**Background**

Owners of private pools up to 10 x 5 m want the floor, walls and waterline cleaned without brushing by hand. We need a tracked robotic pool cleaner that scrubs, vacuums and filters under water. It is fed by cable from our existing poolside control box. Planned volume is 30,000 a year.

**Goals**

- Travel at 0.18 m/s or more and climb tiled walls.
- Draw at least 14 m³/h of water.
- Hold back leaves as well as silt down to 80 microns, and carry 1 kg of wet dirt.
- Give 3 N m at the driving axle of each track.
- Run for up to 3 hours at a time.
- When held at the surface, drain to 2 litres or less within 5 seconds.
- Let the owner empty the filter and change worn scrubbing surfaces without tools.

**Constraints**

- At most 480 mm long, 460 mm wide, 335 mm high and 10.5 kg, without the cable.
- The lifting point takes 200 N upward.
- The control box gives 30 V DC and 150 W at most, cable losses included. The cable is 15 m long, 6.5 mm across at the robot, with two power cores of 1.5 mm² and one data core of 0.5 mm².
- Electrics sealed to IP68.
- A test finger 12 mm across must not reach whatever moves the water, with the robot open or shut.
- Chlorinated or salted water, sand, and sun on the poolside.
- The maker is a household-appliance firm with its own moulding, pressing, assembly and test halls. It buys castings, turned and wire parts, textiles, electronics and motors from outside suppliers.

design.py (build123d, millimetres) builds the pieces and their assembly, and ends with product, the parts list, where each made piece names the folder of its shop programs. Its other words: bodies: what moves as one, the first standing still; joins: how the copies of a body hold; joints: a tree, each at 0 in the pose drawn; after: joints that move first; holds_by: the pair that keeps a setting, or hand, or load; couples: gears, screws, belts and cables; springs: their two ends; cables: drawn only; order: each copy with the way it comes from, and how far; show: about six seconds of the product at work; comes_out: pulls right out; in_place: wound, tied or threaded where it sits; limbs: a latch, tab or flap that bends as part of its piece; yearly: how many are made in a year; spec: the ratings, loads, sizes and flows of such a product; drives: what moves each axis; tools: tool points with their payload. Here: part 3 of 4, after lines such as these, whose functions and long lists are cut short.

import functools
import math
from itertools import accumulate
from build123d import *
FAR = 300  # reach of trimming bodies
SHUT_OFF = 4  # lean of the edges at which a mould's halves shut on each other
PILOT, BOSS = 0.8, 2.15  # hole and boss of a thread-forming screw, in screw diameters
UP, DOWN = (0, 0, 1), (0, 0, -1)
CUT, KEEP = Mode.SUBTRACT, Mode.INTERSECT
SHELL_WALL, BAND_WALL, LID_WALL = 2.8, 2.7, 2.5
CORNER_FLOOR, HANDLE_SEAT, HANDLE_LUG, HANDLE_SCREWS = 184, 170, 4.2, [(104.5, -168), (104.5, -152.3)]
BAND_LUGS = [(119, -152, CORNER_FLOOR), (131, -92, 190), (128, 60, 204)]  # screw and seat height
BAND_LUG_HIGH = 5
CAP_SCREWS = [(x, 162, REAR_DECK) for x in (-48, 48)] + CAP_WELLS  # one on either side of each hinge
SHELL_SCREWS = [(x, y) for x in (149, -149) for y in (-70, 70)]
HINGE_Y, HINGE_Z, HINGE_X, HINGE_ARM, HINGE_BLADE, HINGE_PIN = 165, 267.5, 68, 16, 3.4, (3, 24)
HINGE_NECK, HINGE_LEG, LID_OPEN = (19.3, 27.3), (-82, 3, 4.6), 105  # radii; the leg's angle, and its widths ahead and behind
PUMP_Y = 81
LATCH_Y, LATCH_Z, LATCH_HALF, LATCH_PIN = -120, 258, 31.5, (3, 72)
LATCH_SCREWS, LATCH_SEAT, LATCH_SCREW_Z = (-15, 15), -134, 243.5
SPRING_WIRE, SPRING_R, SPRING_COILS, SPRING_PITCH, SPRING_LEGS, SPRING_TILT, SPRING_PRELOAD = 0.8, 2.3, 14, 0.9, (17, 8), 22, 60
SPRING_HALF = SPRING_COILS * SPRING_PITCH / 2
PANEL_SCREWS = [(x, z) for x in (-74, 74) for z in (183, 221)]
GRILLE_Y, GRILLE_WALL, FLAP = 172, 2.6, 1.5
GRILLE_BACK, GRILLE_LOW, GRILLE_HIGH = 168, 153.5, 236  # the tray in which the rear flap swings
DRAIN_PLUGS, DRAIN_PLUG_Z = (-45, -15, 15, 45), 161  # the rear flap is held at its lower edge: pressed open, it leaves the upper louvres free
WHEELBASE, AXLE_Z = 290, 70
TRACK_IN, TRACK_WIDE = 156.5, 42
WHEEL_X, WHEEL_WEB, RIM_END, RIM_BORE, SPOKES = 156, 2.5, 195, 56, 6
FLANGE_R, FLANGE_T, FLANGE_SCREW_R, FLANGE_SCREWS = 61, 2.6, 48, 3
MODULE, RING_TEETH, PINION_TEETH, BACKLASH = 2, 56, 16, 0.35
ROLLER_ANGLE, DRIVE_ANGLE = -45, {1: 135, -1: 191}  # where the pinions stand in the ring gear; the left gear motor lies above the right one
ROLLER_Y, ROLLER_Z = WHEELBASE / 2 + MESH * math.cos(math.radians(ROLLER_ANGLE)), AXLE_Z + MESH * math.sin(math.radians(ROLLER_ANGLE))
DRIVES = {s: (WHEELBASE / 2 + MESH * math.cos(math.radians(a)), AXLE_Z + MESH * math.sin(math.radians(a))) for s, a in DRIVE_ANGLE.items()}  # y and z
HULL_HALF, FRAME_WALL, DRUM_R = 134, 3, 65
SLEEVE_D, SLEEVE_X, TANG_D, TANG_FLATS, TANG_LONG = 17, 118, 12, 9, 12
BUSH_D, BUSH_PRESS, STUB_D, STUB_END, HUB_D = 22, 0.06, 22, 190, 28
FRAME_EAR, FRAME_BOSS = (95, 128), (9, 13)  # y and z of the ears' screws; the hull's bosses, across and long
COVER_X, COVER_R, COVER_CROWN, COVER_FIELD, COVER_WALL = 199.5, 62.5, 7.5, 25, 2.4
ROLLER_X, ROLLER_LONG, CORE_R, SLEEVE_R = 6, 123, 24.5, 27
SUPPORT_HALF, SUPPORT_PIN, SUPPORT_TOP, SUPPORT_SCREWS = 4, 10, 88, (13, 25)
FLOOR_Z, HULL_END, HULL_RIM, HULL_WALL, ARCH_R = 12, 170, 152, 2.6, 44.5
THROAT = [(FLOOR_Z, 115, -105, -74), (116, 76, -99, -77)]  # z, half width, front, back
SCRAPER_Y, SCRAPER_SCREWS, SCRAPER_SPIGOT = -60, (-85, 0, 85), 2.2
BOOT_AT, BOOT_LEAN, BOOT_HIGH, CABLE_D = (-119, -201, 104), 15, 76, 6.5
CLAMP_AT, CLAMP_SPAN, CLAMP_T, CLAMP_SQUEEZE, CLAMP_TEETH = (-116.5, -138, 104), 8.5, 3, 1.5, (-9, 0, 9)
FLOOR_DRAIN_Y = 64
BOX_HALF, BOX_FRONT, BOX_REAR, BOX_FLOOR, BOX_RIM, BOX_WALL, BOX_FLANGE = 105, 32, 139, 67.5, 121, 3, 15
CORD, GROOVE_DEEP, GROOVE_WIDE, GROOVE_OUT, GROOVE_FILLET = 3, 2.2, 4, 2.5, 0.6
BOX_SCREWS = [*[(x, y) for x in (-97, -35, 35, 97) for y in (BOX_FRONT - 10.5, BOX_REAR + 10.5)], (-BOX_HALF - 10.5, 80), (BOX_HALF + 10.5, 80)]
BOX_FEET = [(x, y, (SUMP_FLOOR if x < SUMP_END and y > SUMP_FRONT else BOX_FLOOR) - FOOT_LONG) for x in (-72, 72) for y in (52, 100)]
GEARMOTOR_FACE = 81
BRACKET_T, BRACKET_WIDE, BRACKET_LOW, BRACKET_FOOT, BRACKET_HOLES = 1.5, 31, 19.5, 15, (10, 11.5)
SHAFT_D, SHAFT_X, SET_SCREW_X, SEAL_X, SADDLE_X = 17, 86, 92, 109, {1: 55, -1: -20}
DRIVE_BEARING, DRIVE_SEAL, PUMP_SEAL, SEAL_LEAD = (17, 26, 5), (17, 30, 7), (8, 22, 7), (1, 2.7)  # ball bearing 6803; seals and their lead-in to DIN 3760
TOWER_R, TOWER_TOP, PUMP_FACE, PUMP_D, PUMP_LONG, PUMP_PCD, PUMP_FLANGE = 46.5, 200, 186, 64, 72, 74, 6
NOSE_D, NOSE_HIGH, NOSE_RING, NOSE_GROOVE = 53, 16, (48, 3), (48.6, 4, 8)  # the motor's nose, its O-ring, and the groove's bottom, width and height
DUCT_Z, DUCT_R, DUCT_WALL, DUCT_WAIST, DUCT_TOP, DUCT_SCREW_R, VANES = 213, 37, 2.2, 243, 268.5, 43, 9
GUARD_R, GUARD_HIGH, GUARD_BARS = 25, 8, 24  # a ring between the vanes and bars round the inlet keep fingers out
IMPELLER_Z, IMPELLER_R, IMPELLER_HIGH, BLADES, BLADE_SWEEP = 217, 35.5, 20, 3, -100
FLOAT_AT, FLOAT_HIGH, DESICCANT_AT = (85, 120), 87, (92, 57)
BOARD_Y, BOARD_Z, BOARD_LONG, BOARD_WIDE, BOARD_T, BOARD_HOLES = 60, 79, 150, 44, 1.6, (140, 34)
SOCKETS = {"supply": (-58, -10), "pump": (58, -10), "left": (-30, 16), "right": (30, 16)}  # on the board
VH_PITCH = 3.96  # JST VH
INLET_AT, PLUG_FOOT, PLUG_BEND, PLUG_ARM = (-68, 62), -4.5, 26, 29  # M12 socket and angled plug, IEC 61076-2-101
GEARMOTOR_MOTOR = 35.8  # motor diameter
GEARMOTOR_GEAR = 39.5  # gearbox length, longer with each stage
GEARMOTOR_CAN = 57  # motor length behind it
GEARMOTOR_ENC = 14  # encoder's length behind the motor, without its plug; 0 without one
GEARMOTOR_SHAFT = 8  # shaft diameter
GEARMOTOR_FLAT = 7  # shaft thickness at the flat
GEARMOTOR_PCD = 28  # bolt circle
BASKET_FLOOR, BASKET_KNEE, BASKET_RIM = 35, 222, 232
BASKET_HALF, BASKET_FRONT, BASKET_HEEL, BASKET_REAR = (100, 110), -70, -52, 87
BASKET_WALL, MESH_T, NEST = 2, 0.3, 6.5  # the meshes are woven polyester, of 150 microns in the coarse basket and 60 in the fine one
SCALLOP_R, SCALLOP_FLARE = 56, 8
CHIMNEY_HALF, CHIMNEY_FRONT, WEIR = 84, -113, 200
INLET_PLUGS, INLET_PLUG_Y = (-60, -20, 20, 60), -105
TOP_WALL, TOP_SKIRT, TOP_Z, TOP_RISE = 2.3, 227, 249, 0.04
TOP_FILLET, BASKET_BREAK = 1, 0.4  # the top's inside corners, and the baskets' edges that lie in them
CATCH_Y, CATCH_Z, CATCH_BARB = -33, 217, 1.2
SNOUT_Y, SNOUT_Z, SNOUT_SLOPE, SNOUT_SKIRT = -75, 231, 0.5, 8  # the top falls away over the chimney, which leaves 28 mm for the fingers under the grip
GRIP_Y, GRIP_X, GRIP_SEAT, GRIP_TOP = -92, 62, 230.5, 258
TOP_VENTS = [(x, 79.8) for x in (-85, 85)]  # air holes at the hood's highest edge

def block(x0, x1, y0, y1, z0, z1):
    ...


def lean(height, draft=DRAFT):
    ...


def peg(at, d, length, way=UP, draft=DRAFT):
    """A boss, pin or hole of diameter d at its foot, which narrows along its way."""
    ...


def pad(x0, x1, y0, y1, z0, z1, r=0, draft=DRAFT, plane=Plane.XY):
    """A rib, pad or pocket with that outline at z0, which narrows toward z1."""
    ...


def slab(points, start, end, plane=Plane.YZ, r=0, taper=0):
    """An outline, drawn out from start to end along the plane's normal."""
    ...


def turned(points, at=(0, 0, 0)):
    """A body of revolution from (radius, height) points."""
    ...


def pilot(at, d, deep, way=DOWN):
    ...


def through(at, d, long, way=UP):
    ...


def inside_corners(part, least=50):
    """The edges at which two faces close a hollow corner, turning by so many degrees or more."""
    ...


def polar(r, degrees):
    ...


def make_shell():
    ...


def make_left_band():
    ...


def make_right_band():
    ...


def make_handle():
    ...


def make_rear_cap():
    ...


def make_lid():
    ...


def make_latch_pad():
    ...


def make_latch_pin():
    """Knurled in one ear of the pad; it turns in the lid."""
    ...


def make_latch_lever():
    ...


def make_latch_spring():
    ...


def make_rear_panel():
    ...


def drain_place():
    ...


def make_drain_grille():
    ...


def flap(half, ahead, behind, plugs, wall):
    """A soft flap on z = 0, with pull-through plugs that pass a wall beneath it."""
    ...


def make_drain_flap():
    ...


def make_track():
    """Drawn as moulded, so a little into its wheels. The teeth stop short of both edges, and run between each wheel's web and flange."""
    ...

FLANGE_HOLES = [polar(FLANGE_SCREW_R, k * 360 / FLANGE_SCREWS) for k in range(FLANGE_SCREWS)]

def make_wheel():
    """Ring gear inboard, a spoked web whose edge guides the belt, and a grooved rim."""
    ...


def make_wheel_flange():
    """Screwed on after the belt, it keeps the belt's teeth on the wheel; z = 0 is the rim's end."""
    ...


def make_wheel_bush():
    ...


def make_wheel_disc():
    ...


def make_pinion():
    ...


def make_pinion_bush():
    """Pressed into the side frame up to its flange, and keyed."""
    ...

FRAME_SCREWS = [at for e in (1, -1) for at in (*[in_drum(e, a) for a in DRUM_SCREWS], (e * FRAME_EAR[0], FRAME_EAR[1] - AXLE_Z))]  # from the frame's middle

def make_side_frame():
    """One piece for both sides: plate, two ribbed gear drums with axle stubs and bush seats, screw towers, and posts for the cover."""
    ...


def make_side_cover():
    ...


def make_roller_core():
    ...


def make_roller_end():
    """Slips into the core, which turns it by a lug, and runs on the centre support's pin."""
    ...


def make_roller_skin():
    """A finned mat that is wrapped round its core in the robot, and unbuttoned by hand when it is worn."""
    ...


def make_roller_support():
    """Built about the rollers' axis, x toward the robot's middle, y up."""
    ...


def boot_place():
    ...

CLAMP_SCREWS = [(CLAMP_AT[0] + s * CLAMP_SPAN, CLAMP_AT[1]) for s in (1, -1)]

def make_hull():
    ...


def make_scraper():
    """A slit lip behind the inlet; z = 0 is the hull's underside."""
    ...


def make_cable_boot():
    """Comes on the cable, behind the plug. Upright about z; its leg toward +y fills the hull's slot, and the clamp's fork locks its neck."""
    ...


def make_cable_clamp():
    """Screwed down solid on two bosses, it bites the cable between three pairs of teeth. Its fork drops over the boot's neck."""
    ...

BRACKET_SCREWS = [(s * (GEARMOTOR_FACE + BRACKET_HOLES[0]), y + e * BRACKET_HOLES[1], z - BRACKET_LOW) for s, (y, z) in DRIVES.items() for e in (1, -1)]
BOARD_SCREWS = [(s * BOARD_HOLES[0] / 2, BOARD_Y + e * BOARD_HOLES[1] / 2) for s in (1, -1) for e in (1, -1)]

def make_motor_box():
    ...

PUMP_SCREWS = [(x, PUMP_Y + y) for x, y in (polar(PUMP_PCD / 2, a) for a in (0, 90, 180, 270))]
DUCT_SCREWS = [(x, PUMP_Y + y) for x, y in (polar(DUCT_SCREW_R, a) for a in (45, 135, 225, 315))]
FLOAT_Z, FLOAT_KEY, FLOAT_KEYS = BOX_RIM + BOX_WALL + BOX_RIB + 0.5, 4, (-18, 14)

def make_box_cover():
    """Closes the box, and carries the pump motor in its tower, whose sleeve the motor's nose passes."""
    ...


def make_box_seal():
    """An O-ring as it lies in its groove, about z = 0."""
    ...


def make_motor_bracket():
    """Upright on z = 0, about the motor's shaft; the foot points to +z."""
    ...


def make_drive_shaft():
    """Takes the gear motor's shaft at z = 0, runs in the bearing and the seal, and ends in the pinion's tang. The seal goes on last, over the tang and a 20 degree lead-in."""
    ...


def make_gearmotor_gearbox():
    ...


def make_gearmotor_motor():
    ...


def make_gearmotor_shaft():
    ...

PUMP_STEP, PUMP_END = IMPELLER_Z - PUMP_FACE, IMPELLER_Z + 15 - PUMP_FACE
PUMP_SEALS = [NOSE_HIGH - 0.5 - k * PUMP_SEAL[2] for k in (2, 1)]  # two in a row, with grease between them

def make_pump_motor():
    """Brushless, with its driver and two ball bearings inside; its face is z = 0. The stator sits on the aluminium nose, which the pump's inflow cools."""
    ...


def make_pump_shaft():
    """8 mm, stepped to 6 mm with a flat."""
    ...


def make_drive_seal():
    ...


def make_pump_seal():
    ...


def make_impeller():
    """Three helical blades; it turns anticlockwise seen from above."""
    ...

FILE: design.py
def make_pump_duct():
    """Inlet bars, tube and radial vanes; z = 0 is its seat."""
    waist, top, r, w = DUCT_WAIST - DUCT_Z, DUCT_TOP - DUCT_Z, DUCT_R, DUCT_WALL
    with BuildPart() as duct:
        add(turned([(r + 2, 0), (r + 10, 0), (r + 10, 2.4), (r + w + 0.5, 2.4), (r + w - 0.1, top), (r + 0.3, top), (r, waist), (r + 0.3, 2)]))
        with PolarLocations(0, VANES):
            add(pad(4, r + 1, -0.9, 0.9, waist, top - 2, draft=0.6))
        add(turned([(GUARD_R - 0.9, waist), (GUARD_R + 0.9, waist), (GUARD_R + 0.75, waist + GUARD_HIGH), (GUARD_R - 0.75, waist + GUARD_HIGH)]))
        with Locations([Rot(0, 0, a) for a in range(0, 360, 360 // GUARD_BARS) if a % 90 != 45]):
            add(pad(DUCT_SCREW_R - 0.5, TOWER_R, -0.9, 0.9, 1, TOWER_TOP + 0.5 - DUCT_Z))
        add(turned([(0, waist), (13, waist), (12.6, waist + 6), (2.5, top - 1), (0, top - 1)]))
        add(turned([(0, waist - 1), (10.8, waist - 1), (10.4, waist + 5.3), (1.2, top - 4), (0, top - 4)]), mode=CUT)
        add([through((x, y - PUMP_Y, -1), 3.3, 3.5) for x, y in DUCT_SCREWS], mode=CUT)
    return duct.part


def make_float():
    """Closed-cell foam that keeps the robot upright and nearly weightless under water."""
    with BuildPart() as foam:
        add([pad(-30, 30, -27, 42, 0, 3, 10, 0), pad(-30, 30, -27, 42, 3, FLOAT_HIGH, 10, 1.5)])
        fillet(foam.edges().group_by(Axis.Z)[-1], 6)
        add([peg((0, 0, FLOAT_HIGH), 20, FLOAT_HIGH - 13.5, DOWN, 1.5), peg((0, 0, -1), 8.2, 16)] + [pad(-22, 22, e - 1.15, e + 1.15, -1, FLOAT_KEY) for e in FLOAT_KEYS], mode=CUT)
    return foam.part


def make_board():
    with BuildPart() as board:
        with BuildSketch():
            Rectangle(BOARD_LONG, BOARD_WIDE)
            with GridLocations(*BOARD_HOLES, 2, 2):
                Circle(1.6, mode=CUT)
            with Locations(SOCKETS["supply"], SOCKETS["pump"]):
                with GridLocations(VH_PITCH, 0, 3, 1):
                    Circle(0.85, mode=CUT)
        extrude(amount=BOARD_T)
    return board.part


def socket(long, wide, high):
    """A keyed header that stands on the board."""
    with BuildPart() as header:
        add(block(-long / 2, long / 2, -wide / 2, wide / 2, 0, high))
        add([block(0.8 - long / 2, long / 2 - 0.8, 0.8 - wide / 2, wide / 2 - 0.8, 2, high), block(-1.5, 1.5, 0, wide, 2, high)], mode=CUT)
    return header.part


def plug(long, wide, high):
    with BuildPart() as housing:
        add([block(0.78 - long / 2, long / 2 - 0.78, 0.78 - wide / 2, wide / 2 - 0.78, 2, high + 3), block(-1.5, 1.5, 0, wide / 2, 2, high + 3)])
    return housing.part


POWER_PLUG, MOTOR_PLUG = (11.8, 8.5, 9.4), (17.4, 5.8, 7)  # JST VH with 3 ways, JST XH with 6


def make_desiccant():
    with BuildPart() as bag:
        add(block(-8, 8, -19, 19, 0, 34))
        fillet(bag.edges(), 4)
    return bag.part


def hexagon(across, z0, z1):
    return slab([polar(across / 2 / math.cos(math.pi / 6), a) for a in range(0, 360, 60)], z0, z1, Plane.XY)


def make_cable_socket():
    """M12 panel socket with its sealing ring and keyed insert; the panel's face is z = 0."""
    with BuildPart() as body:
        add(turned([(0, -19), (3, -19), (3, -15), (8, -15), (8, 0), (10, 0), (10, 3.6), (9.6, 4), (6, 4), (6, -5), (4.2, -5), (4.2, 3.5), (0, 3.5)]))
        add(block(-0.45, 0.45, -4.6, -3.85, -5, 4), mode=CUT)
    return body.part


def make_socket_nut():
    with BuildPart() as nut:
        add(hexagon(19, -3, 0))
        add(through((0, 0, -4), 16, 5), mode=CUT)
    return nut.part

def make_cable_plug():
    """Angled M12 plug; its ring's front end is z = 0, and the cable leaves toward -x."""
    with BuildPart() as body:
        add(turned([(4.35, 0.4), (5, 0.4), (5, 14.1), (9.5, 14.1), (9.5, PLUG_BEND + 7), (7, PLUG_BEND + 9.5), (0, PLUG_BEND + 9.5), (0, 8), (4.35, 8)]))
        add(through((0, 0, PLUG_BEND), 17.4, PLUG_ARM, (-1, 0, 0)))
        add(block(-0.35, 0.35, -4.6, -4.1, 0.4, 8))
        add(through((-PLUG_ARM, 0, PLUG_BEND), CABLE_D, 12, (1, 0, 0)), mode=CUT)
    return body.part


def make_plug_ring():
    with BuildPart() as ring:
        add(turned([(5.02, 0), (5.6, 0), (6, 0.4), (6, 8.5), (10, 8.5), (10, 14), (5.02, 14)]))
        with Locations((0, 0, 11.25)):
            with PolarLocations(10, 24):
                Box(0.7, 0.7, 5.5, mode=CUT)
    return ring.part


# ---------------------------------------------------------------- canister

SLOPE = math.atan2(BASKET_KNEE - BASKET_FLOOR, BASKET_REAR - BASKET_HEEL)
SPLAY = math.atan2(BASKET_HALF[1] - BASKET_HALF[0], BASKET_RIM - BASKET_FLOOR)


def basket_half(z, depth=0):
    return BASKET_HALF[0] + (z - BASKET_FLOOR) * math.tan(SPLAY) - depth / math.cos(SPLAY)


def basket_front(z, depth=0):
    return BASKET_FRONT - lean(z - BASKET_FLOOR, 0.6) + depth - (NEST - BASKET_WALL - 0.4) * (depth >= NEST)


def basket_back(z, depth=0):
    return min(BASKET_HEEL + (z - BASKET_FLOOR) / math.tan(SLOPE) - depth / math.sin(SLOPE), BASKET_REAR - depth + lean(z - BASKET_KNEE))


def scallop(grown):
    flare = math.tan(math.radians(SCALLOP_FLARE))
    return turned([(0, 90), (SCALLOP_R + grown + (BASKET_RIM - 90) * flare, 90), (SCALLOP_R + grown, BASKET_RIM), (SCALLOP_R + grown - 0.6, 265), (0, 265)], (0, PUMP_Y, 0))


def basket_body(depth, top=BASKET_RIM):
    """The wedge that both baskets are cut from; the front walls lie close together."""
    with BuildPart() as wedge:
        for z in (BASKET_FLOOR + depth, BASKET_KNEE + depth * math.tan(math.pi / 4 - SLOPE / 2), top):
            with BuildSketch(Plane.XY.offset(z)):
                with Locations((0, basket_front(z, depth))):
                    RectangleRounded(2 * basket_half(z, depth), basket_back(z, depth) - basket_front(z, depth), max(7 - depth, 1.5), align=(Align.CENTER, Align.MIN))
        loft(ruled=True)
        add(scallop(depth), mode=CUT)
    return wedge.part


def side_plane(s, depth):
    """Where a side mesh lies: x along the robot, y up the wall, from the basket's floor."""
    inner = depth + BASKET_WALL - MESH_T * (s < 0)
    return Plane((s * basket_half(BASKET_FLOOR, inner), 0, BASKET_FLOOR), x_dir=(0, 1, 0), z_dir=(math.cos(SPLAY), 0, -s * math.sin(SPLAY)))


def slope_plane(depth):
    """Where the rear mesh lies: x across, y up the slope, z inward."""
    return Plane((0, BASKET_HEEL, BASKET_FLOOR), x_dir=(1, 0, 0), z_dir=(0, -math.sin(SLOPE), math.cos(SLOPE))).offset(depth + BASKET_WALL - MESH_T)


def side_outline(depth, less):
    low, high, edge = 22 + depth + less, 172 - less, 8 + less
    return [(basket_front(100, depth) + edge, low), (basket_back(BASKET_FLOOR + low, depth + less) - 10, low), (basket_back(BASKET_FLOOR + high, depth + less) - 10, high), (basket_front(100, depth) + edge, high)]


def slope_outline(depth, less):
    with BuildSketch() as outline:
        half, end = basket_half(BASKET_FLOOR, max(depth + 4, 9)) - less, 226 - less
        Polygon((-half, 12 + depth + less), (half, 12 + depth + less), (half + 8, end), (-half - 8, end), align=None)
        with Locations((0, 204)):
            Ellipse(66 + depth + less, 106 + 1.1 * depth + less, mode=CUT)
    return outline.sketch


def side_mesh(depth):
    return slab(side_outline(depth, 0), 0, MESH_T, Plane.XY, 3)


def slope_mesh(depth):
    with BuildPart() as mesh:
        extrude(slope_outline(depth, 0), amount=MESH_T)
    return mesh.part


def make_fine_side_mesh():
    return side_mesh(0)


def make_fine_rear_mesh():
    return slope_mesh(0)


def make_coarse_side_mesh():
    return side_mesh(NEST)


def make_coarse_rear_mesh():
    return slope_mesh(NEST)


def basket_windows(depth):
    """Windows between the ribs, and the beds of the meshes."""
    with BuildSketch() as side:
        Polygon(*side_outline(depth, 3), align=None)
        with Locations((0, 120)):
            Rectangle(FAR, 5, mode=CUT)
        with Locations((-20, 170)):
            Rectangle(5, 100, mode=CUT)
    with BuildSketch() as rear:
        add(slope_outline(depth, 3.5))
        with Locations((0, 60)):
            Rectangle(7, 120, mode=CUT)
        with Locations((0, 165)):
            Rectangle(FAR, 10, mode=CUT)
    cutters = [Solid.extrude(slope_plane(depth) * face, (0, 0, -4)) for face in rear.faces()]
    cutters.append(Solid.extrude(slope_plane(depth) * slope_outline(depth, 0).face(), slope_plane(depth).z_dir * 0.6))
    for s in (1, -1):
        bed = side_plane(s, depth).offset(MESH_T * (s > 0))
        cutters += [Solid.extrude(bed * face, (s * 2.5, 0, 0)) for face in side.faces()]
        cutters.append(slab(side_outline(depth, 0), 0, -0.6 * s, bed, 3))
    return cutters


def over_snout(lower):
    """All that lies above the slope of the canister's snout, so far below its outside."""
    z = SNOUT_Z - lower * math.hypot(1, SNOUT_SLOPE)
    return slab([(SNOUT_Y - 60, z - 60 * SNOUT_SLOPE), (SNOUT_Y + 30, z + 30 * SNOUT_SLOPE), (SNOUT_Y + 30, FAR), (SNOUT_Y - 60, FAR)], -FAR, FAR)


def chimney(depth, top=BASKET_RIM):
    """The duct on the fine basket's front, which stands on the hull's throat."""
    back = basket_front(BASKET_RIM) + (0.3 if depth else 1.6)
    return pad(depth - CHIMNEY_HALF, CHIMNEY_HALF - depth, CHIMNEY_FRONT + depth, back + 1.2 * (not depth), top, THROAT[1][0] + depth, 6 - depth, 0.6)


def weir(grown=0):
    return pad(-76 - grown, 76 + grown, -78, -58, 245, WEIR - grown, draft=SHUT_OFF)


def make_fine_basket():
    z, half, front, back = THROAT[1]
    with BuildPart() as basket:
        add(chimney(0) - over_snout(TOP_WALL))
        chamfer(basket.faces().sort_by(Axis.Z)[-1].edges().filter_by(lambda e: (e @ 0.5).Y < BASKET_FRONT - 10), BASKET_BREAK)
        add(basket_body(0))
        add([basket_body(BASKET_WALL, 240), chimney(BASKET_WALL, 235), weir()], mode=CUT)
        add(basket_windows(0), mode=CUT)
        add([pad(-half, half, front, back, z - 1, z + 3, 6, 0)] + [through((x, INLET_PLUG_Y, z - 1), 3.2, 4) for x in INLET_PLUGS], mode=CUT)
        tip = BASKET_HALF[1] + 0.4 + CATCH_BARB
        add([slab([(s * 108.5, CATCH_Z), (s * tip, CATCH_Z), (s * tip, CATCH_Z + 0.8), (s * 109, CATCH_Z + 5.5)], -CATCH_Y - 7, -CATCH_Y + 7, Plane.XZ) for s in (1, -1)])
    return basket.part


def make_coarse_basket():
    with BuildPart() as basket:
        add(pad(-BASKET_HALF[1], BASKET_HALF[1], basket_front(BASKET_RIM), BASKET_REAR, BASKET_RIM, BASKET_RIM + BASKET_WALL, 7, 0))
        add(scallop(0.2), mode=CUT)
        chamfer(basket.edges().group_by(Axis.Z)[-1], BASKET_BREAK)
        add(basket_body(NEST, BASKET_RIM + 1))
        add([basket_body(NEST + BASKET_WALL, 240), weir()], mode=CUT)
        add(basket_windows(NEST), mode=CUT)
    return basket.part


def make_inlet_flap():
    return flap(79, 3.5, 30, INLET_PLUGS, BASKET_WALL)


def top_plane(lower=0):
    return Plane((0, 0, TOP_Z - lower), x_dir=(1, 0, 0), z_dir=(0, -TOP_RISE, 1))


def top_body(depth):
    """Skirt, sloping snout with the grip's seats, and raised hood of the canister's top."""
    more, deck, foot = TOP_WALL + 0.5 - depth, BASKET_RIM + BASKET_WALL + TOP_WALL - depth, TOP_SKIRT - depth
    half, front = BASKET_HALF[1] + more, basket_front(BASKET_RIM) - more
    with BuildPart() as snout:
        add(pad(-CHIMNEY_HALF - more, CHIMNEY_HALF + more, CHIMNEY_FRONT - more, -50, 195, 240, 6 + more, 0.6))
        add(over_snout(depth), mode=CUT)
        add([pad(s * (GRIP_X - 9.5 + depth), s * (GRIP_X + 9.5 - depth), GRIP_Y - 9.5 + depth, -55, 205, GRIP_SEAT - depth, 7 - depth) for s in (1, -1)])
        add(over_snout(SNOUT_SKIRT + depth), mode=KEEP)
        add(block(-FAR, FAR, front + 1.2, FAR, 0, FAR), mode=CUT)
    with BuildPart() as top:
        add(pad(4 - half, half - 4, front + 4, BASKET_REAR + more - 4, 230, 260, 9 - depth, 3))
        split(bisect_by=top_plane(depth), keep=Keep.BOTTOM)
        add([pad(-half, half, front, BASKET_REAR + more + 0.2, foot, deck, 7 + more, 0.6), snout.part])
        add(turned([(0, 215), (SCALLOP_R - more - 0.2, 215), (SCALLOP_R - more, deck), (SCALLOP_R - more + 3.5, deck), (SCALLOP_R - more + 4.5, 265), (0, 265)], (0, PUMP_Y, 0)), mode=CUT)
    return top.part


def pane(grown, z0, z1):
    with BuildPart() as body:
        with BuildSketch(Plane.XY.offset(z0)) as outline:
            with Locations((0, 7.5)):
                Rectangle(2 * (99 + grown), 139 + 2 * grown)
            with Locations((0, PUMP_Y)):
                Circle(SCALLOP_R + 9 - grown, mode=CUT)
            fillet(outline.vertices(), 6 + grown)
        extrude(amount=z1 - z0)
    return body.part


def make_canister_top():
    side = BASKET_HALF[1] + 0.4
    with BuildPart() as top:
        add(top_body(0))
        add(top_body(TOP_WALL), mode=CUT)
        fillet(inside_corners(top.part), TOP_FILLET)
        with Locations(top_plane()):
            add([pane(0.15, -1, 1), pane(-3, -3, 0)], mode=CUT)
        for s in (1, -1):  # ribbed catches
            add(pad(s * side, s * (side + 2.2), CATCH_Y - 12, CATCH_Y + 12, TOP_SKIRT + 1, CATCH_Z - 7, draft=0.55))
            add([block(s * (side + 1), s * (side + 2.9), CATCH_Y + y - 0.7, CATCH_Y + y + 0.7, CATCH_Z - 6, CATCH_Z - 1.5) for y in range(-9, 10, 3)])
            add(block(s * (side - 1), s * (side + 4), CATCH_Y - 7.5, CATCH_Y + 7.5, CATCH_Z - 0.15, CATCH_Z + 6), mode=CUT)
            add(peg((s * GRIP_X, GRIP_Y, GRIP_SEAT - 1), BOSS * 3.5, 12, DOWN))
            add(pilot((s * GRIP_X, GRIP_Y, GRIP_SEAT), 3.5, 11.3), mode=CUT)
        add([through((x, y, TOP_Z - 3), 2, 10) for x, y in TOP_VENTS], mode=CUT)
    return top.part


def make_canister_pane():
    return pane(0, -1, 1)


def make_canister_grip():
    """A bridge on two screw wells; z = 0 is their seat."""
    high = GRIP_TOP - GRIP_SEAT
    with BuildPart() as grip:
        add([pad(-GRIP_X - 9, GRIP_X + 9, -9, 9, high - 7, high - 5, 8, 0), pad(-GRIP_X - 9, GRIP_X + 9, -9, 9, high - 5, high, 8, 10)])
        add(pad(-GRIP_X + 7, GRIP_X - 7, -6.4, 6.4, high - 8, high - 2.4, 3, 8), mode=CUT)
        add([peg((s * GRIP_X, 0, high - 6), 13.4, high - 6, DOWN) for s in (1, -1)])
        add([peg((s * GRIP_X, 0, high + 1), 9.2, high + 1 - 2.4, DOWN) for s in (1, -1)] + [through((s * GRIP_X, 0, -1), 4, 5) for s in (1, -1)], mode=CUT)
    return grip.part


# ---------------------------------------------------------------- standard parts

@functools.cache
def tapping(d, long):
    r, high = {2.9: (2.75, 2.41), 3.5: (3.3, 2.9), 4.2: (4, 3.49)}[d]
    with BuildPart() as screw:
        add(turned([(0, -long), (0.1 * d, -long), (d / 2, 0.8 * d - long), (d / 2, 0), (r, 0), (r, 0.58 * high), (0.66 * r, high), (0, high)]))
        add([block(-a, a, -b, b, 0.4 * high, high) for a, b in ((0.5 * r, 0.12 * r), (0.12 * r, 0.5 * r))], mode=CUT)
    return screw.part


@functools.cache
def pan_screw(d, long):
    r, high = {3: (2.8, 2.4), 4: (4, 3.1)}[d]
    with BuildPart() as screw:
        add(turned([(0, -long), (0.385 * d, -long), (d / 2, 0.12 * d - long), (d / 2, 0), (r, 0), (r, 0.45 * high), (0.6 * r, high), (0, high)]))
        add([block(-a, a, -b, b, 0.4 * high, high) for a, b in ((0.5 * r, 0.12 * r), (0.12 * r, 0.5 * r))], mode=CUT)
    return screw.part


def make_set_screw():
    with BuildPart() as screw:
        add(turned([(0, -5), (1.55, -5), (2, -4.52), (2, 0), (0, 0)]))
        add(hexagon(2, -1.95, 1), mode=CUT)
    return screw.part


def dowel(d, long):
    return turned([(0, 0), (0.4 * d, 0), (d / 2, 0.1 * d), (d / 2, long - 0.1 * d), (0.4 * d, long), (0, long)])


def make_bearing_inner():
    d, outside, wide = DRIVE_BEARING
    return turned([(d / 2, 0), (9.95, 0), (9.95, wide), (d / 2, wide)])


def make_bearing_outer():
    d, outside, wide = DRIVE_BEARING
    return turned([(10.15, 0), (outside / 2 - 0.3, 0), (outside / 2, 0.3), (outside / 2, wide - 0.3), (outside / 2 - 0.3, wide), (10.15, wide)])


def make_nose_ring():
    bore, cord = NOSE_RING
    with BuildPart() as seal:
        Torus((bore + cord) / 2, cord / 2)
    return seal.part


def make_washer():
    return turned([(2.15, 0), (6, 0), (6, 1), (2.15, 1)])


# ---------------------------------------------------------------- places

SIDES = (1, -1)  # left, right
CORNERS = [(s, e) for s in SIDES for e in (-1, 1)]  # left front, left rear, right front, right rear
RATIO = RING_TEETH / PINION_TEETH
BOX_TOP, BOARD_TOP = BOX_RIM + BOX_WALL, BOARD_Z + BOARD_T
PINION_SEAT = SLEEVE_X + TANG_LONG + 3


def side(s, x, y, z, turn=0):
    """Place of a piece whose z points outboard and whose y points up."""
    return Plane((s * x, y, z), x_dir=(0, s, 0), z_dir=(s, 0, 0)).location * Rot(0, 0, turn)


def facing(at, way):
    return Plane(at, z_dir=way).location


def meshed(way, angle, near):
    """The turn, near a wanted one, at which a pinion's teeth fall into the ring gear's gaps."""
    step, turn = 360 / PINION_TEETH, (1 - RATIO) * (angle if way > 0 else 180 - angle)
    return turn + step * round(((near if way > 0 else 180 - near) - turn) / step)


def on_axle(x):
    return [side(s, x, e * WHEELBASE / 2, AXLE_Z) for s, e in CORNERS]


def on_rollers(x, turning=True):
    return [side(s, x, e * ROLLER_Y, ROLLER_Z, turning * meshed(s * e, ROLLER_ANGLE, 20)) for s, e in CORNERS]


def on_drives(x, turning=True):
    return [side(s, x, *DRIVES[s], turning * meshed(s, DRIVE_ANGLE[s], 90)) for s in SIDES]


def on_board(name, high=0):
    x, y = SOCKETS[name]
    return [x, BOARD_Y + y, BOARD_TOP + high]


MOTOR_HOLES = [polar(GEARMOTOR_PCD / 2, a) for a in (45, 135, 225, 315)]

if __name__ == "__main__":
    side_frame, wheel, wheel_bush, wheel_disc, track, side_cover = make_side_frame(), make_wheel(), make_wheel_bush(), make_wheel_disc(), make_track(), make_side_cover()
    pinion, pinion_bush, roller_core, roller_end, roller_skin, roller_support = make_pinion(), make_pinion_bush(), make_roller_core(), make_roller_end(), make_roller_skin(), make_roller_support()
    gearbox, motor_can, gearmotor_shaft, motor_bracket, drive_shaft, drive_seal, foam = make_gearmotor_gearbox(), make_gearmotor_motor(), make_gearmotor_shaft(), make_motor_bracket(), make_drive_shaft(), make_drive_seal(), make_float()
    fine_side_mesh, coarse_side_mesh, set_screw, washer, hinge_pin = make_fine_side_mesh(), make_coarse_side_mesh(), make_set_screw(), make_washer(), dowel(*HINGE_PIN)
    wheel_flange, bearing_inner, bearing_outer, pump_seal, drain_flap = make_wheel_flange(), make_bearing_inner(), make_bearing_outer(), make_pump_seal(), make_drain_flap()
    power_socket, power_plug, motor_socket, motor_plug = socket(*POWER_PLUG), plug(*POWER_PLUG), socket(*MOTOR_PLUG), plug(*MOTOR_PLUG)
    assembly = Compound(children=[
        Location() * make_hull(),  # Hull-1
        Location((0, SCRAPER_Y, FLOOR_Z)) * make_scraper(),  # Scraper-1
        *[facing((x, SCRAPER_Y, FLOOR_Z - SCRAPER_SPIGOT), DOWN) * washer for x in SCRAPER_SCREWS],  # Scraper washer
        *[facing((x, SCRAPER_Y, FLOOR_Z - SCRAPER_SPIGOT - 1), DOWN) * tapping(3.5, 9.5) for x in SCRAPER_SCREWS],  # Scraper screw
        boot_place() * make_cable_boot(),  # Cable boot-1
        Location() * make_cable_clamp(),  # Cable clamp-1
        *[Location((x, y, CLAMP_AT[2] + CLAMP_T)) * tapping(3.5, 13) for x, y in CLAMP_SCREWS],  # Clamp screw
        *[side(-e, 0, e * ROLLER_Y, ROLLER_Z) * roller_support for e in (-1, 1)],  # Roller support
        *[Location((0, e * (ROLLER_Y - u), SUPPORT_TOP + HULL_WALL)) * tapping(3.5, 13) for e in (-1, 1) for u in SUPPORT_SCREWS],  # Support screw
        *[place * roller_core for place in on_rollers(ROLLER_X)],  # Roller core
        *[place * roller_end for place in on_rollers(ROLLER_X)],  # Roller end
        *[place * (Pos(0, 0, ROLLER_LONG) * Rot(180, 0, 0) if s < 0 else Pos()) * roller_skin for place, (s, e) in zip(on_rollers(ROLLER_X), CORNERS)],  # Roller skin
        *[place * tapping(4.2, 13) for place in on_rollers(PINION_SEAT)],  # Roller screw
        *[side(s, HULL_HALF, 0, AXLE_Z) * side_frame for s in SIDES],  # Side frame
        *[side(s, HULL_HALF + FRAME_BOSS[1] + FRAME_WALL, y, AXLE_Z + v) * tapping(4.2, 16) for s in SIDES for y, v in FRAME_SCREWS],  # Frame screw
        *[place * pinion_bush for place in on_rollers(HULL_HALF, False) + on_drives(HULL_HALF, False)],  # Pinion bush
        *[place * pinion for place in on_rollers(HULL_HALF) + on_drives(HULL_HALF)],  # Pinion
        *[place * wheel_bush for place in on_axle(HULL_HALF)],  # Wheel bush
        *[place * wheel for place in on_axle(HULL_HALF)],  # Wheel
        *[place * wheel_disc for place in on_axle(STUB_END)],  # Wheel disc
        *[place * tapping(4.2, 16) for place in on_axle(STUB_END + 3)],  # Wheel screw
        *[side(s, TRACK_IN, 0, AXLE_Z) * track for s in SIDES],  # Track
        *[place * wheel_flange for place in on_axle(RIM_END)],  # Wheel flange
        *[place * Pos(x, y) * tapping(3.5, 9.5) for place in on_axle(RIM_END + FLANGE_T) for x, y in FLANGE_HOLES],  # Flange screw
        *[side(s, COVER_X, 0, AXLE_Z) * side_cover for s in SIDES],  # Side cover

        Location() * make_motor_box(),  # Motor box-1
        *[facing((x, y, z - HULL_WALL), DOWN) * tapping(4.2, 13) for x, y, z in BOX_FEET],  # Block screw
        *[place * bearing_inner for place in on_drives(SEAL_X - DRIVE_BEARING[2], False)],  # Bearing inner
        *[place * bearing_outer for place in on_drives(SEAL_X - DRIVE_BEARING[2], False)],  # Bearing outer
        *[place * drive_seal for place in on_drives(SEAL_X, False)],  # Drive seal
        *[place * motor_bracket for place in on_drives(GEARMOTOR_FACE, False)],  # Motor bracket
        *[Location((x, y, z + BRACKET_T)) * tapping(2.9, 9.5) for x, y, z in BRACKET_SCREWS],  # Bracket screw
        *[side(s, GEARMOTOR_FACE, *DRIVES[s], -90 * s) * gearbox for s in SIDES],  # Gear motor
        *[side(s, GEARMOTOR_FACE, *DRIVES[s], -90 * s) * motor_can for s in SIDES],  # Gear motor can
        *[place * gearmotor_shaft for place in on_drives(GEARMOTOR_FACE)],  # Gear motor shaft
        *[place * Pos(x, y) * pan_screw(3, 6) for place in on_drives(GEARMOTOR_FACE + BRACKET_T, False) for x, y in MOTOR_HOLES],  # Motor screw
        *[place * drive_shaft for place in on_drives(SHAFT_X)],  # Drive shaft
        *[place * facing((GEARMOTOR_FLAT - GEARMOTOR_SHAFT / 2 + 5, 0, 0), (1, 0, 0)) * set_screw for place in on_drives(SET_SCREW_X)],  # Set screw
        *[place * pan_screw(4, 12) for place in on_drives(PINION_SEAT)],  # Pinion screw
        Location((0, BOARD_Y, BOARD_Z)) * make_board(),  # Board-1
        *[Location((x, y, BOARD_TOP)) * tapping(2.9, 9.5) for x, y in BOARD_SCREWS],  # Board screw
        *[Location(on_board(name)) * power_socket for name in ("supply", "pump")],  # Power socket
        *[Location(on_board(name)) * power_plug for name in ("supply", "pump")],  # Power plug
        *[Location(on_board(name)) * motor_socket for name in ("left", "right")],  # Motor socket
        *[Location(on_board(name)) * motor_plug for name in ("left", "right")],  # Motor plug
        Location((*DESICCANT_AT, BOX_FLOOR + BOX_WALL)) * make_desiccant(),  # Desiccant-1
        Location((0, (BOX_FRONT + BOX_REAR) / 2, BOX_RIM - GROOVE_DEEP / 2)) * make_box_seal(),  # Box seal-1
        Location() * make_box_cover(),  # Box cover-1
        *[Location((x, y, BOX_TOP)) * tapping(3.5, 13) for x, y in BOX_SCREWS],  # Box screw
        Location((*INLET_AT, BOX_TOP)) * make_cable_socket(),  # Cable socket-1
        Location((*INLET_AT, BOX_RIM)) * make_socket_nut(),  # Socket nut-1
        Location((*INLET_AT, BOX_TOP + PLUG_FOOT)) * make_cable_plug(),  # Cable plug-1
        Location((*INLET_AT, BOX_TOP + PLUG_FOOT)) * make_plug_ring(),  # Plug ring-1
        *[Location((0, PUMP_Y, PUMP_FACE + z)) * pump_seal for z in PUMP_SEALS],  # Pump seal
        Location((0, PUMP_Y, PUMP_FACE + NOSE_GROOVE[2])) * make_nose_ring(),  # Nose ring-1
        Location((0, PUMP_Y, PUMP_FACE)) * make_pump_motor(),  # Pump motor-1
        Location((0, PUMP_Y, PUMP_FACE)) * make_pump_shaft(),  # Pump shaft-1
        *[facing((x, y, PUMP_FACE - PUMP_FLANGE), DOWN) * tapping(3.5, 16) for x, y in PUMP_SCREWS],  # Pump screw
        Location((0, PUMP_Y, IMPELLER_Z)) * make_impeller(),  # Impeller-1
        Location((0, PUMP_Y, IMPELLER_Z + 17.5)) * pan_screw(3, 10),  # Impeller screw-1
        Location((0, PUMP_Y, DUCT_Z)) * make_pump_duct(),  # Pump duct-1
        *[Location((x, y, DUCT_Z + 2.4)) * tapping(2.9, 13) for x, y in DUCT_SCREWS],  # Duct screw
        *[Location((s * FLOAT_AT[0], FLOAT_AT[1], FLOAT_Z)) * foam for s in SIDES],  # Float
        *[Location((s * FLOAT_AT[0], FLOAT_AT[1], FLOAT_Z + 13)) * washer for s in SIDES],  # Float washer
        *[Location((s * FLOAT_AT[0], FLOAT_AT[1], FLOAT_Z + 14)) * tapping(3.5, 13) for s in SIDES],  # Float screw

        Location() * make_shell(),  # Shell-1
        *[facing((x, y, HULL_RIM - HULL_WALL), DOWN) * tapping(4.2, 16) for x, y in SHELL_SCREWS],  # Shell screw
        Location() * make_handle(),  # Handle-1
        *[Location((s * x, y, HANDLE_SEAT + HANDLE_LUG)) * tapping(4.2, 16) for s in SIDES for x, y in HANDLE_SCREWS],  # Handle screw
        Location() * make_left_band(),  # Left band-1
        Location() * make_right_band(),  # Right band-1
        *[Location((s * x, y, z + BAND_LUG_HIGH)) * tapping(3.5, 13) for s in SIDES for x, y, z in BAND_LUGS],  # Band screw
        Location() * make_rear_cap(),  # Rear cap-1
        *[facing((x, y, z - SHELL_WALL), DOWN) * tapping(3.5, 13) for x, y, z in CAP_SCREWS],  # Cap screw
        Location() * make_rear_panel(),  # Rear panel-1
        Location() * make_drain_grille(),  # Drain grille-1
        drain_place() * drain_flap,  # Drain flap-1
        Location((0, FLOOR_DRAIN_Y, FLOOR_Z), (0, 180, 0)) * drain_flap,  # Drain flap-2
        *[facing((x, GRILLE_Y, z), (0, -1, 0)) * tapping(3.5, 9.5) for x, z in PANEL_SCREWS],  # Panel screw
        Location() * make_lid(),  # Lid-1
        *[side(s, HINGE_X - HINGE_PIN[1] / 2, HINGE_Y, HINGE_Z) * hinge_pin for s in SIDES],  # Hinge pin
        Location() * make_latch_pad(),  # Latch pad-1
        Location() * make_latch_lever(),  # Latch lever-1
        *[facing((x, LATCH_SEAT + 2.4, LATCH_SCREW_Z), (0, 1, 0)) * tapping(2.9, 9.5) for x in LATCH_SCREWS],  # Latch screw
        side(1, -LATCH_PIN[1] / 2, LATCH_Y, LATCH_Z) * make_latch_pin(),  # Latch pin-1
        side(1, 0, LATCH_Y, LATCH_Z) * make_latch_spring(),  # Latch spring-1

        Location() * make_fine_basket(),  # Fine basket-1
        *[side_plane(s, 0).location * fine_side_mesh for s in SIDES],  # Fine side mesh
        slope_plane(0).location * make_fine_rear_mesh(),  # Fine rear mesh-1
        Location((0, INLET_PLUG_Y, THROAT[1][0] + BASKET_WALL)) * make_inlet_flap(),  # Inlet flap-1
        Location() * make_coarse_basket(),  # Coarse basket-1
        *[side_plane(s, NEST).location * coarse_side_mesh for s in SIDES],  # Coarse side mesh
        slope_plane(NEST).location * make_coarse_rear_mesh(),  # Coarse rear mesh-1
        Location() * make_canister_top(),  # Canister top-1
        top_plane().location * make_canister_pane(),  # Canister pane-1
        Location((0, GRIP_Y, GRIP_SEAT)) * make_canister_grip(),  # Canister grip-1
        *[Location((s * GRIP_X, GRIP_Y, GRIP_SEAT + 2.4)) * tapping(3.5, 13) for s in SIDES],  # Grip screw
    ])


# ---------------------------------------------------------------- product

WHITE, GREY, BLACK, SOFT_GREY = "#f3f0f5 plastic", "#6f6a76 plastic", "#17161a plastic", "#6a666e rubber"
GEARMOTOR = "planetary gear motor 36 mm, 24 V, 110 rpm, 1.5 N m, encoder"
PUMP_MOTOR = "brushless pump motor 64 mm, outer rotor, with driver, current limit and thermal cut-out, 30 V, 100 W, 2800 rpm, 0.3 N m, on two ball bearings"
CABLE_SOCKET = "circular connector M12 A, 5 pins, panel socket, front mount, 60 V, 4 A a pin, stainless, IP68"
CABLE_PLUG = "circular cable plug M12 A, 5 pins, angled, 60 V, 4 A a pin, stainless ring, IP68"
CORNER_NAMES = ["left front", "left rear", "right front", "right rear"]
WHEEL_JOINTS = ["left idler", "left track", "right idler", "right track"]
LATCH_OPEN, CANISTER_LIFT = 100, 260


def made(name, material, finish, **more):
    return {name: {"folder": name.lower().replace(" ", "_"), "material": material, "finish": finish, **more}}


def stainless(size, *names):
    return {name: {"bought": size, "material": "stainless steel 316", "finish": "stainless steel"} for name in names}


def thread(male, d, pitch, start, end):
    return {"male": male, "d": d, "pitch": pitch, "from": list(start), "to": list(end)}


def copies(name, last, first=1):
    return [f"{name}-{k}" for k in range(first, last + 1)]


def put(names, way=None, travel=30):
    names = [names] if isinstance(names, str) else names
    return {"put": names, "from": list(way), "travel": travel} if way else {"put": names}

def outboard(name, each, travel, first=1):
    """The left copies from the left, then the right ones from the right."""
    return [put(copies(name, first + (k + 1) * each - 1, first + k * each), (s, 0, 0), travel) for k, s in enumerate(SIDES)]


def hinge(name, on, moves, at, axis=(1, 0, 0), **more):
    return {"name": name, "type": "hinge", "on": on, "moves": moves, "at": list(at), "axis": list(axis), **more}


def lead(d, finish, *points):
    return {"d": d, "finish": finish, "through": [["frame", list(at), list(way)] for at, way in points]}


BOOT_UP = (-math.sin(math.radians(BOOT_LEAN)), 0, math.cos(math.radians(BOOT_LEAN)))
BOOT_DOWN = tuple(-v for v in BOOT_UP)
SPRING_TIP = [sum(v) for v in zip((LATCH_Y, LATCH_Z), polar(SPRING_R, 90 + SPRING_TILT), polar(SPRING_LEGS[1], SPRING_TILT))]
PLUG_Z = BOX_TOP + PLUG_FOOT + PLUG_BEND
ENCODER_X, ENCODER_ASIDE = GEARMOTOR_FACE - GEARMOTOR_GEAR - GEARMOTOR_CAN - GEARMOTOR_ENC - 4.5, 0.2 * GEARMOTOR_MOTOR


def in_boot(high):
    return [a + high * b for a, b in zip(BOOT_AT, BOOT_UP)]


product = {
    "name": "Tracked robotic pool cleaner",
    "yearly": 30000,
    "pieces": {
        **made("Hull", "ABS", BLACK), **made("Shell", "ASA", WHITE), **made("Left band", "ASA", GREY), **made("Right band", "ASA", GREY),
        **made("Handle", "ASA", GREY), **made("Rear cap", "ASA", GREY), **made("Rear panel", "ASA", BLACK), **made("Drain grille", "ABS", BLACK),
        **made("Drain flap", "TPE", "black rubber"), **made("Inlet flap", "TPE", "black rubber"), **made("Scraper", "TPE", "black rubber"), **made("Cable boot", "TPE", "black rubber"),
        **made("Lid", "PC", "clear"), **made("Latch pad", "ASA", BLACK), **made("Latch lever", "ASA", GREY), **made("Latch spring", "stainless spring steel 301", "stainless steel", flexible=True),
        **made("Side frame", "PP-GF30", BLACK), **made("Side cover", "ASA", BLACK), **made("Track", "TPU", "black rubber"),
        **made("Wheel", "acetal (POM)", BLACK), **made("Wheel flange", "acetal (POM)", BLACK), **made("Wheel bush", "HDPE", WHITE), **made("Wheel disc", "ABS", BLACK), **made("Pinion", "acetal (POM)", WHITE), **made("Pinion bush", "HDPE", BLACK),
        **made("Roller core", "ABS", BLACK), **made("Roller end", "HDPE", BLACK), **made("Roller skin", "TPE", SOFT_GREY), **made("Roller support", "acetal (POM)", BLACK),
        **made("Motor box", "PP-GF30", BLACK), **made("Box cover", "PP-GF30", BLACK), **made("Impeller", "PP-GF30", BLACK), **made("Pump duct", "ABS", BLACK), **made("Float", "foam", "#4a474e foam"),
        **made("Motor bracket", "stainless steel 304", "stainless steel"), **made("Board", "FR4", "green"), **made("Cable clamp", "PP-GF30", BLACK),
        **made("Drive shaft", "stainless steel 316", "stainless steel"), **made("Latch pin", "stainless steel 316", "stainless steel"),
        **made("Fine basket", "PP", BLACK), **made("Coarse basket", "PP", GREY), **made("Canister top", "PC", BLACK), **made("Canister pane", "PC", "clear"), **made("Canister grip", "ABS", BLACK),
        **made("Fine side mesh", "fabric", "white fabric"), **made("Fine rear mesh", "fabric", "white fabric"), **made("Coarse side mesh", "fabric", "white fabric"), **made("Coarse rear mesh", "fabric", "white fabric"),
        "Gear motor": {"bought": GEARMOTOR, "material": "steel and zinc", "finish": "steel", "grams": 181.7, "threads": [thread(False, 3, 0.5, (x, y, 0), (x, y, -7)) for x, y in MOTOR_HOLES]},
        "Gear motor can": {"bought": GEARMOTOR, "material": "zinc steel", "finish": "grey zinc steel", "grams": 227},
        "Gear motor shaft": {"bought": GEARMOTOR, "material": "steel C45", "finish": "steel", "grams": 11},
        "Pump motor": {"bought": PUMP_MOTOR, "material": "aluminium 6061-T6", "finish": "black anodised aluminium", "grams": 1050},  # hard anodised case; only its nose and its hard-chromed shaft are wet
        "Pump shaft": {"bought": PUMP_MOTOR, "material": "stainless steel 316", "finish": "stainless steel", "grams": 38, "threads": [thread(False, 3, 0.5, (0, 0, PUMP_END), (0, 0, PUMP_END - 10))]},
        "Bearing inner": {"bought": "BEARING 6803"}, "Bearing outer": {"bought": "BEARING 6803"}, "Nose ring": {"bought": "ORING 48x3", "material": "rubber EPDM"},
        "Drive seal": {"bought": "rotary shaft seal 17 x 30 x 7, twin lip, nbr, stainless 316 spring, packed with grease", "material": "rubber NBR", "finish": "black rubber", "grams": 7},
        "Pump seal": {"bought": "rotary shaft seal 8 x 22 x 7, twin lip, nbr, stainless 316 spring, packed with grease", "material": "rubber NBR", "finish": "black rubber", "grams": 4.5},
        "Box seal": {"bought": "O-ring 198 x 3, EPDM 70", "material": "rubber EPDM", "finish": "black rubber", "grams": 5},
        "Cable socket": {"bought": CABLE_SOCKET, "material": "stainless steel 316", "finish": "stainless steel", "grams": 20, "threads": [thread(True, 16, 1.5, (0, 0, 0), (0, 0, -15)), thread(False, 12, 1, (0, 0, 4), (0, 0, -5))]},
        "Socket nut": {"bought": "lock nut M16 x 1.5, 19 across, 3 thick, for a panel socket", "material": "stainless steel 316", "finish": "stainless steel", "grams": 2.7, "threads": [thread(False, 16, 1.5, (0, 0, 0), (0, 0, -3))]},
        "Cable plug": {"bought": CABLE_PLUG, "material": "PBT", "finish": "black plastic", "grams": 10},
        "Plug ring": {"bought": CABLE_PLUG, "material": "stainless steel 316", "finish": "stainless steel", "grams": 13, "threads": [thread(True, 12, 1, (0, 0, 0), (0, 0, 8.5))]},
        "Power socket": {"bought": "JST VH header, 3 ways, 10 A", "material": "PA6", "finish": "white plastic", "grams": 1},
        "Power plug": {"bought": "JST VH plug, 3 ways, 10 A", "material": "PA6", "finish": "white plastic", "grams": 1},
        "Motor socket": {"bought": "JST XH header, 6 ways, 3 A", "material": "PA6", "finish": "white plastic", "grams": 0.6},
        "Motor plug": {"bought": "JST XH plug, 6 ways, 3 A", "material": "PA6", "finish": "white plastic", "grams": 0.6},
        "Desiccant": {"bought": "silica gel bag, 15 g", "material": "silica gel", "finish": "white", "grams": 15},
        **{name: {"bought": "large washer ISO7093 M4, 12 x 1, A4", "material": "stainless steel 316", "finish": "stainless steel", "grams": 0.8} for name in ("Float washer", "Scraper washer")},
        **stainless("TAPPING 2.9x9.5", "Board screw", "Bracket screw", "Latch screw"), **stainless("TAPPING 2.9x13", "Duct screw"),
        **stainless("TAPPING 3.5x9.5", "Scraper screw", "Flange screw", "Panel screw"), **stainless("TAPPING 3.5x16", "Pump screw"),
        **stainless("TAPPING 3.5x13", "Clamp screw", "Support screw", "Box screw", "Float screw", "Band screw", "Cap screw", "Grip screw"),
        **stainless("TAPPING 4.2x13", "Roller screw", "Block screw"), **stainless("TAPPING 4.2x16", "Frame screw", "Wheel screw", "Shell screw", "Handle screw"),
        **stainless("ISO7045 M3x6", "Motor screw"), **stainless("ISO7045 M3x10", "Impeller screw"), **stainless("ISO7045 M4x12", "Pinion screw"), **stainless("ISO4026 M4x5", "Set screw"),  # all four have a locking patch on the thread, which is not drawn
        **stainless("ISO2338 3x24", "Hinge pin"),
    },
    "bodies": {
        "frame": ["Hull-1"],
        **{f"{name} wheel": [f"Wheel-{k}", f"Wheel flange-{k}", *copies("Flange screw", FLANGE_SCREWS * k, FLANGE_SCREWS * (k - 1) + 1)] for k, name in enumerate(CORNER_NAMES, 1)},
        **{f"{name} brush": [f"{piece}-{k}" for piece in ("Roller core", "Roller end", "Roller skin", "Pinion", "Roller screw")] for k, name in enumerate(CORNER_NAMES, 1)},
        **{f"{name} shaft": [f"{piece}-{k}" for piece in ("Drive shaft", "Gear motor shaft", "Bearing inner", "Set screw", "Pinion screw")] + [f"Pinion-{4 + k}"] for k, name in enumerate(("left", "right"), 1)},
        "impeller": ["Impeller-1", "Pump shaft-1", "Impeller screw-1"],
        "lid": ["Lid-1", "Latch spring-1"],
        "latch": ["Latch pad-1", "Latch lever-1", "Latch pin-1", *copies("Latch screw", 2)],
        "canister": ["Fine basket-1", *copies("Fine side mesh", 2), "Fine rear mesh-1", "Inlet flap-1", "Coarse basket-1", *copies("Coarse side mesh", 2), "Coarse rear mesh-1",
                     "Canister top-1", "Canister pane-1", "Canister grip-1", *copies("Grip screw", 2)],
    },
    "joins": [
        *[[f"Roller skin-{k}", f"Roller core-{k}", "snap"] for k in range(1, 5)],
        *[[f"Side cover-{k}", f"Side frame-{k}", "snap"] for k in (1, 2)], *[[f"Pinion bush-{k}", f"Side frame-{frame}", "press"] for k, frame in enumerate((1, 1, 2, 2, 1, 2), 1)],
        *[[f"{piece}-{k}", seat, "press"] for piece, seat in (("Bearing outer", "Motor box-1"), ("Drive seal", "Motor box-1"), ("Pump seal", "Pump motor-1")) for k in (1, 2)],  # the seals' rubber is 0.25 over its seat
        *[[f"{kind} socket-{k}", "Board-1", "solder"] for kind in ("Power", "Motor") for k in (1, 2)], *[[f"{kind} plug-{k}", f"{kind} socket-{k}", "press"] for kind in ("Power", "Motor") for k in (1, 2)],  # the plugs latch
        ["Drain flap-1", "Drain grille-1", "snap"], ["Drain flap-2", "Hull-1", "snap"], ["Inlet flap-1", "Fine basket-1", "snap"], ["Desiccant-1", "Motor box-1", "rests"],
        ["Latch pin-1", "Latch pad-1", "press"], ["Canister pane-1", "Canister top-1", "weld"], ["Canister top-1", "Fine basket-1", "snap"],  # the pane is welded by ultrasound on a ridge that is not drawn
        *[[f"{grade} basket-1", f"{grade} {mesh}", "overmould"] for grade in ("Fine", "Coarse") for mesh in ("side mesh-1", "side mesh-2", "rear mesh-1")],
    ],
    "joints": [
        *[hinge(joint, "frame", f"{name} wheel", (s * TRACK_IN, e * WHEELBASE / 2, AXLE_Z)) for joint, name, (s, e) in zip(WHEEL_JOINTS, CORNER_NAMES, CORNERS)],
        *[hinge(f"{name} roller", "frame", f"{name} brush", (s * HULL_HALF, e * ROLLER_Y, ROLLER_Z)) for name, (s, e) in zip(CORNER_NAMES, CORNERS)],
        *[hinge(f"{name} motor", "frame", f"{name} shaft", (s * GEARMOTOR_FACE, *DRIVES[s])) for name, s in zip(("left", "right"), SIDES)],
        hinge("pump", "frame", "impeller", (0, PUMP_Y, PUMP_FACE), UP),
        hinge("lid", "frame", "lid", (0, HINGE_Y, HINGE_Z), (-1, 0, 0), range=[0, LID_OPEN], after={"latch": LATCH_OPEN}, holds_by="hand"),
        hinge("latch", "lid", "latch", (0, LATCH_Y, LATCH_Z), (-1, 0, 0), range=[0, LATCH_OPEN]),
        {"name": "canister", "type": "slide", "on": "frame", "moves": "canister", "at": [0, GRIP_Y, GRIP_TOP], "axis": [0, 0, 1], "range": [0, CANISTER_LIFT], "comes_out": True, "holds_by": "hand", "after": {"latch": LATCH_OPEN, "lid": LID_OPEN}},
    ],
    "couples": [
        *[{"follows": f"{name} motor", "drive": f"{name} track", "ratio": RATIO, "between": [f"Pinion-{4 + k}", f"Wheel-{2 * k}"]} for k, name in enumerate(("left", "right"), 1)],
        *[{"follows": f"{name} idler", "drive": f"{name} track", "between": [f"Wheel-{2 * k - 1}", f"Wheel-{2 * k}"], "belt": f"Track-{k}"} for k, name in enumerate(("left", "right"), 1)],
        *[{"follows": f"{name} roller", "drive": joint, "ratio": RATIO, "between": [f"Pinion-{k}", f"Wheel-{k}"]} for k, (name, joint) in enumerate(zip(CORNER_NAMES, WHEEL_JOINTS), 1)],
    ],
    "drives": [
        *[{"joint": f"{name} track", "by": [f"Gear motor-{k}", f"Gear motor shaft-{k}"], "rated": 3.8, "peak": 7.5, "speed": 189} for k, name in enumerate(("left", "right"), 1)],
        {"joint": "pump", "by": ["Pump motor-1", "Pump shaft-1"], "rated": 0.3, "peak": 0.45, "speed": 16800},
    ],
    "tools": [{"on": "Fine basket-1", "at": [0, -30, 120], "payload_kg": 1}],
    "limbs": [
        {"name": "inlet flap", "of": "Inlet flap-1", "box": [[-80, 4, -0.1], [80, 31, 2]], "at": [0, INLET_PLUG_Y + 4, THROAT[1][0] + BASKET_WALL + FLAP], "axis": [1, 0, 0], "range": [0, 75]},
        {"name": "drain flap", "of": "Drain flap-1", "box": [[-61, 4, -0.1], [61, 54, 2]], "at": [0, GRILLE_BACK + GRILLE_WALL + FLAP, DRAIN_PLUG_Z + 4], "axis": [-1, 0, 0], "range": [0, 12]},
        {"name": "floor flap", "of": "Drain flap-2", "box": [[-61, 4, -0.1], [61, 54, 2]], "at": [0, FLOOR_DRAIN_Y + 4, FLOOR_Z - FLAP], "axis": [-1, 0, 0], "range": [0, 10]},
    ],
    "springs": [{"copy": "Latch spring-1", "from": ["lid", [-SPRING_HALF, LATCH_Y - SPRING_R, LATCH_Z - SPRING_LEGS[0]]], "to": ["latch", [SPRING_HALF, *SPRING_TIP]]}],
    # Supply: 30 V DC, 5 A at most, from the poolside control box, whose start/stop key cuts it; cable of 2 x 1.5 + 0.5 mm2 through boot and clamp to the M12 plug, two pins a pole; three wires on to J1.
    # The cable is 6.5 mm across as far as its swivel, whose float carries that 1.2 m; from there to the control box it has a foamed jacket of 10 mm, and floats.
    # The 15 m of cable beyond the boot, its swivel and the control box are left out
    # Data, on the third core: the control box pulls it up to 30 V through 4k7. Controller U2 reads it through R1 and R2, and reports its faults by pulling it down through Q2 and R15.
    # Budget: pump 100 W + 2 x 19.2 W for the tracks + 1 W of logic + 9 W lost in the cable = 148 W, 4.95 A, at the most; 4.3 A while it cleans the floor. No drive takes more at its peak, which it gives at a lower speed.
    # Pump rail (fuse F1, 5 A; switch Q1, shunt R7 read by amplifier U9; two wires from J2): 0.25 N m at 2800 rpm takes 92 W. The motor's own driver holds it to 100 W, 3.55 A: 0.3 N m up to 2500 rpm, and 0.45 N m to start.
    # Track rail (fuse F2, 2 A; shunt R11): bridges U3 and U4, two wires each from J3 and J4. A gear motor takes 0.8 A at 24 V for 3.8 N m at its wheel. Its bridge limits it to 1.64 A, 7.5 N m,
    # and the controller then lowers its voltage to 12 V, so that the rail stays at 1.4 A. Thermistor R14 stops all drives if the block gets hot.
    # 5 V rail (U1, 0.5 A): gate driver U7. 3.3 V rail (U6, 0.1 A): controller U2, gyroscope U5, current amplifiers U8 and U9, and both Hall encoders by 4-core ribbons from J3 and J4. There are no brakes.
    # The leads from the cover lie in loops of 200 mm over the board, so that they are plugged in with the cover held beside the box.
    "cables": [
        lead(CABLE_D, "black rubber", (in_boot(BOOT_HIGH), BOOT_DOWN), (in_boot(22), BOOT_DOWN), ((BOOT_AT[0], BOOT_AT[1] + 22, BOOT_AT[2]), (0, 1, 0)), ((BOOT_AT[0] + 0.7, 8 - HULL_END, BOOT_AT[2]), (0.12, 1, 0)),
             *[((CLAMP_AT[0], CLAMP_AT[1] + e, CLAMP_AT[2]), (0, 1, 0)) for e in (-10, 13)], ((-119, INLET_AT[1] - 21, PLUG_Z), (0, 1, 0)), ((INLET_AT[0] - PLUG_ARM, INLET_AT[1], PLUG_Z), (1, 0, 0)), ((INLET_AT[0] - PLUG_ARM + 11, INLET_AT[1], PLUG_Z), (1, 0, 0))),
        *[lead(1.8, colour, ((INLET_AT[0], INLET_AT[1] + e, BOX_TOP - 19), DOWN), ((INLET_AT[0] + 7, INLET_AT[1] + e, 98), (1, 0, 0)), ((20, 66 + e, 98), (1, 0, 0)), ((30 + e, 56, 99), (0, -1, 0)), ((20, 46 - e, 100), (-1, 0, 0)),
               (Vector(on_board("supply", POWER_PLUG[2] + 11)) + Vector(14, -4 - e, 0), (-1, 0, 0)), (Vector(on_board("supply", POWER_PLUG[2] + 3)) - Vector(2 * e, 0, 0), DOWN))
          for e, colour in ((2, "red plastic"), (0, "black plastic"), (-2, "white plastic"))],
        *[lead(2.2, colour, ((22, PUMP_Y - 10 + e, PUMP_FACE - PUMP_LONG + 5), DOWN), ((12, PUMP_Y - 10 + e, 109), (-1, 0, 0)), ((-30, 66 + e, 108), (-1, 0, 0)), ((-41 - e, 55, 108), (0, -1, 0)), ((-30, 44 - e, 108), (1, 0, 0)),
               (Vector(on_board("pump", POWER_PLUG[2] + 16)) + Vector(-17, -4 - e, 0), (1, 0, 0)), (Vector(on_board("pump", POWER_PLUG[2] + 3)) + Vector(2 * e, 0, 0), DOWN)) for e, colour in ((-2, "red plastic"), (2, "black plastic"))],
        *[lead(1.3, colour, ((s * ENCODER_X, DRIVES[s][0] - ENCODER_ASIDE, DRIVES[s][1] + e), (-s, 0, 0)), ((s * (ENCODER_X - 5), DRIVES[s][0] - ENCODER_ASIDE - 5, DRIVES[s][1] + 2 + e), (0, -1, 0.7 - s * 0.7)),
               ((s * (ENCODER_X - 2 + e), 87, 96 + s * 3), (0, -0.6 - s * 0.4, 0.5 - s * 0.5)), (Vector(on_board(name, MOTOR_PLUG[2] + 3)) + Vector(1.25 * s * e, 0, 0), DOWN))
          for s, name in zip(SIDES, ("left", "right")) for e, colour in ((-2, "red plastic"), (0, "black plastic"), (2, "grey plastic"))],
    ],
    "order": [
        put("Hull-1"), put(["Scraper-1", "Drain flap-2"], DOWN), put(copies("Scraper washer", 3), DOWN), put(copies("Scraper screw", 3), DOWN), put(copies("Roller support", 2), DOWN, 100), put(copies("Support screw", 4), UP, 80),
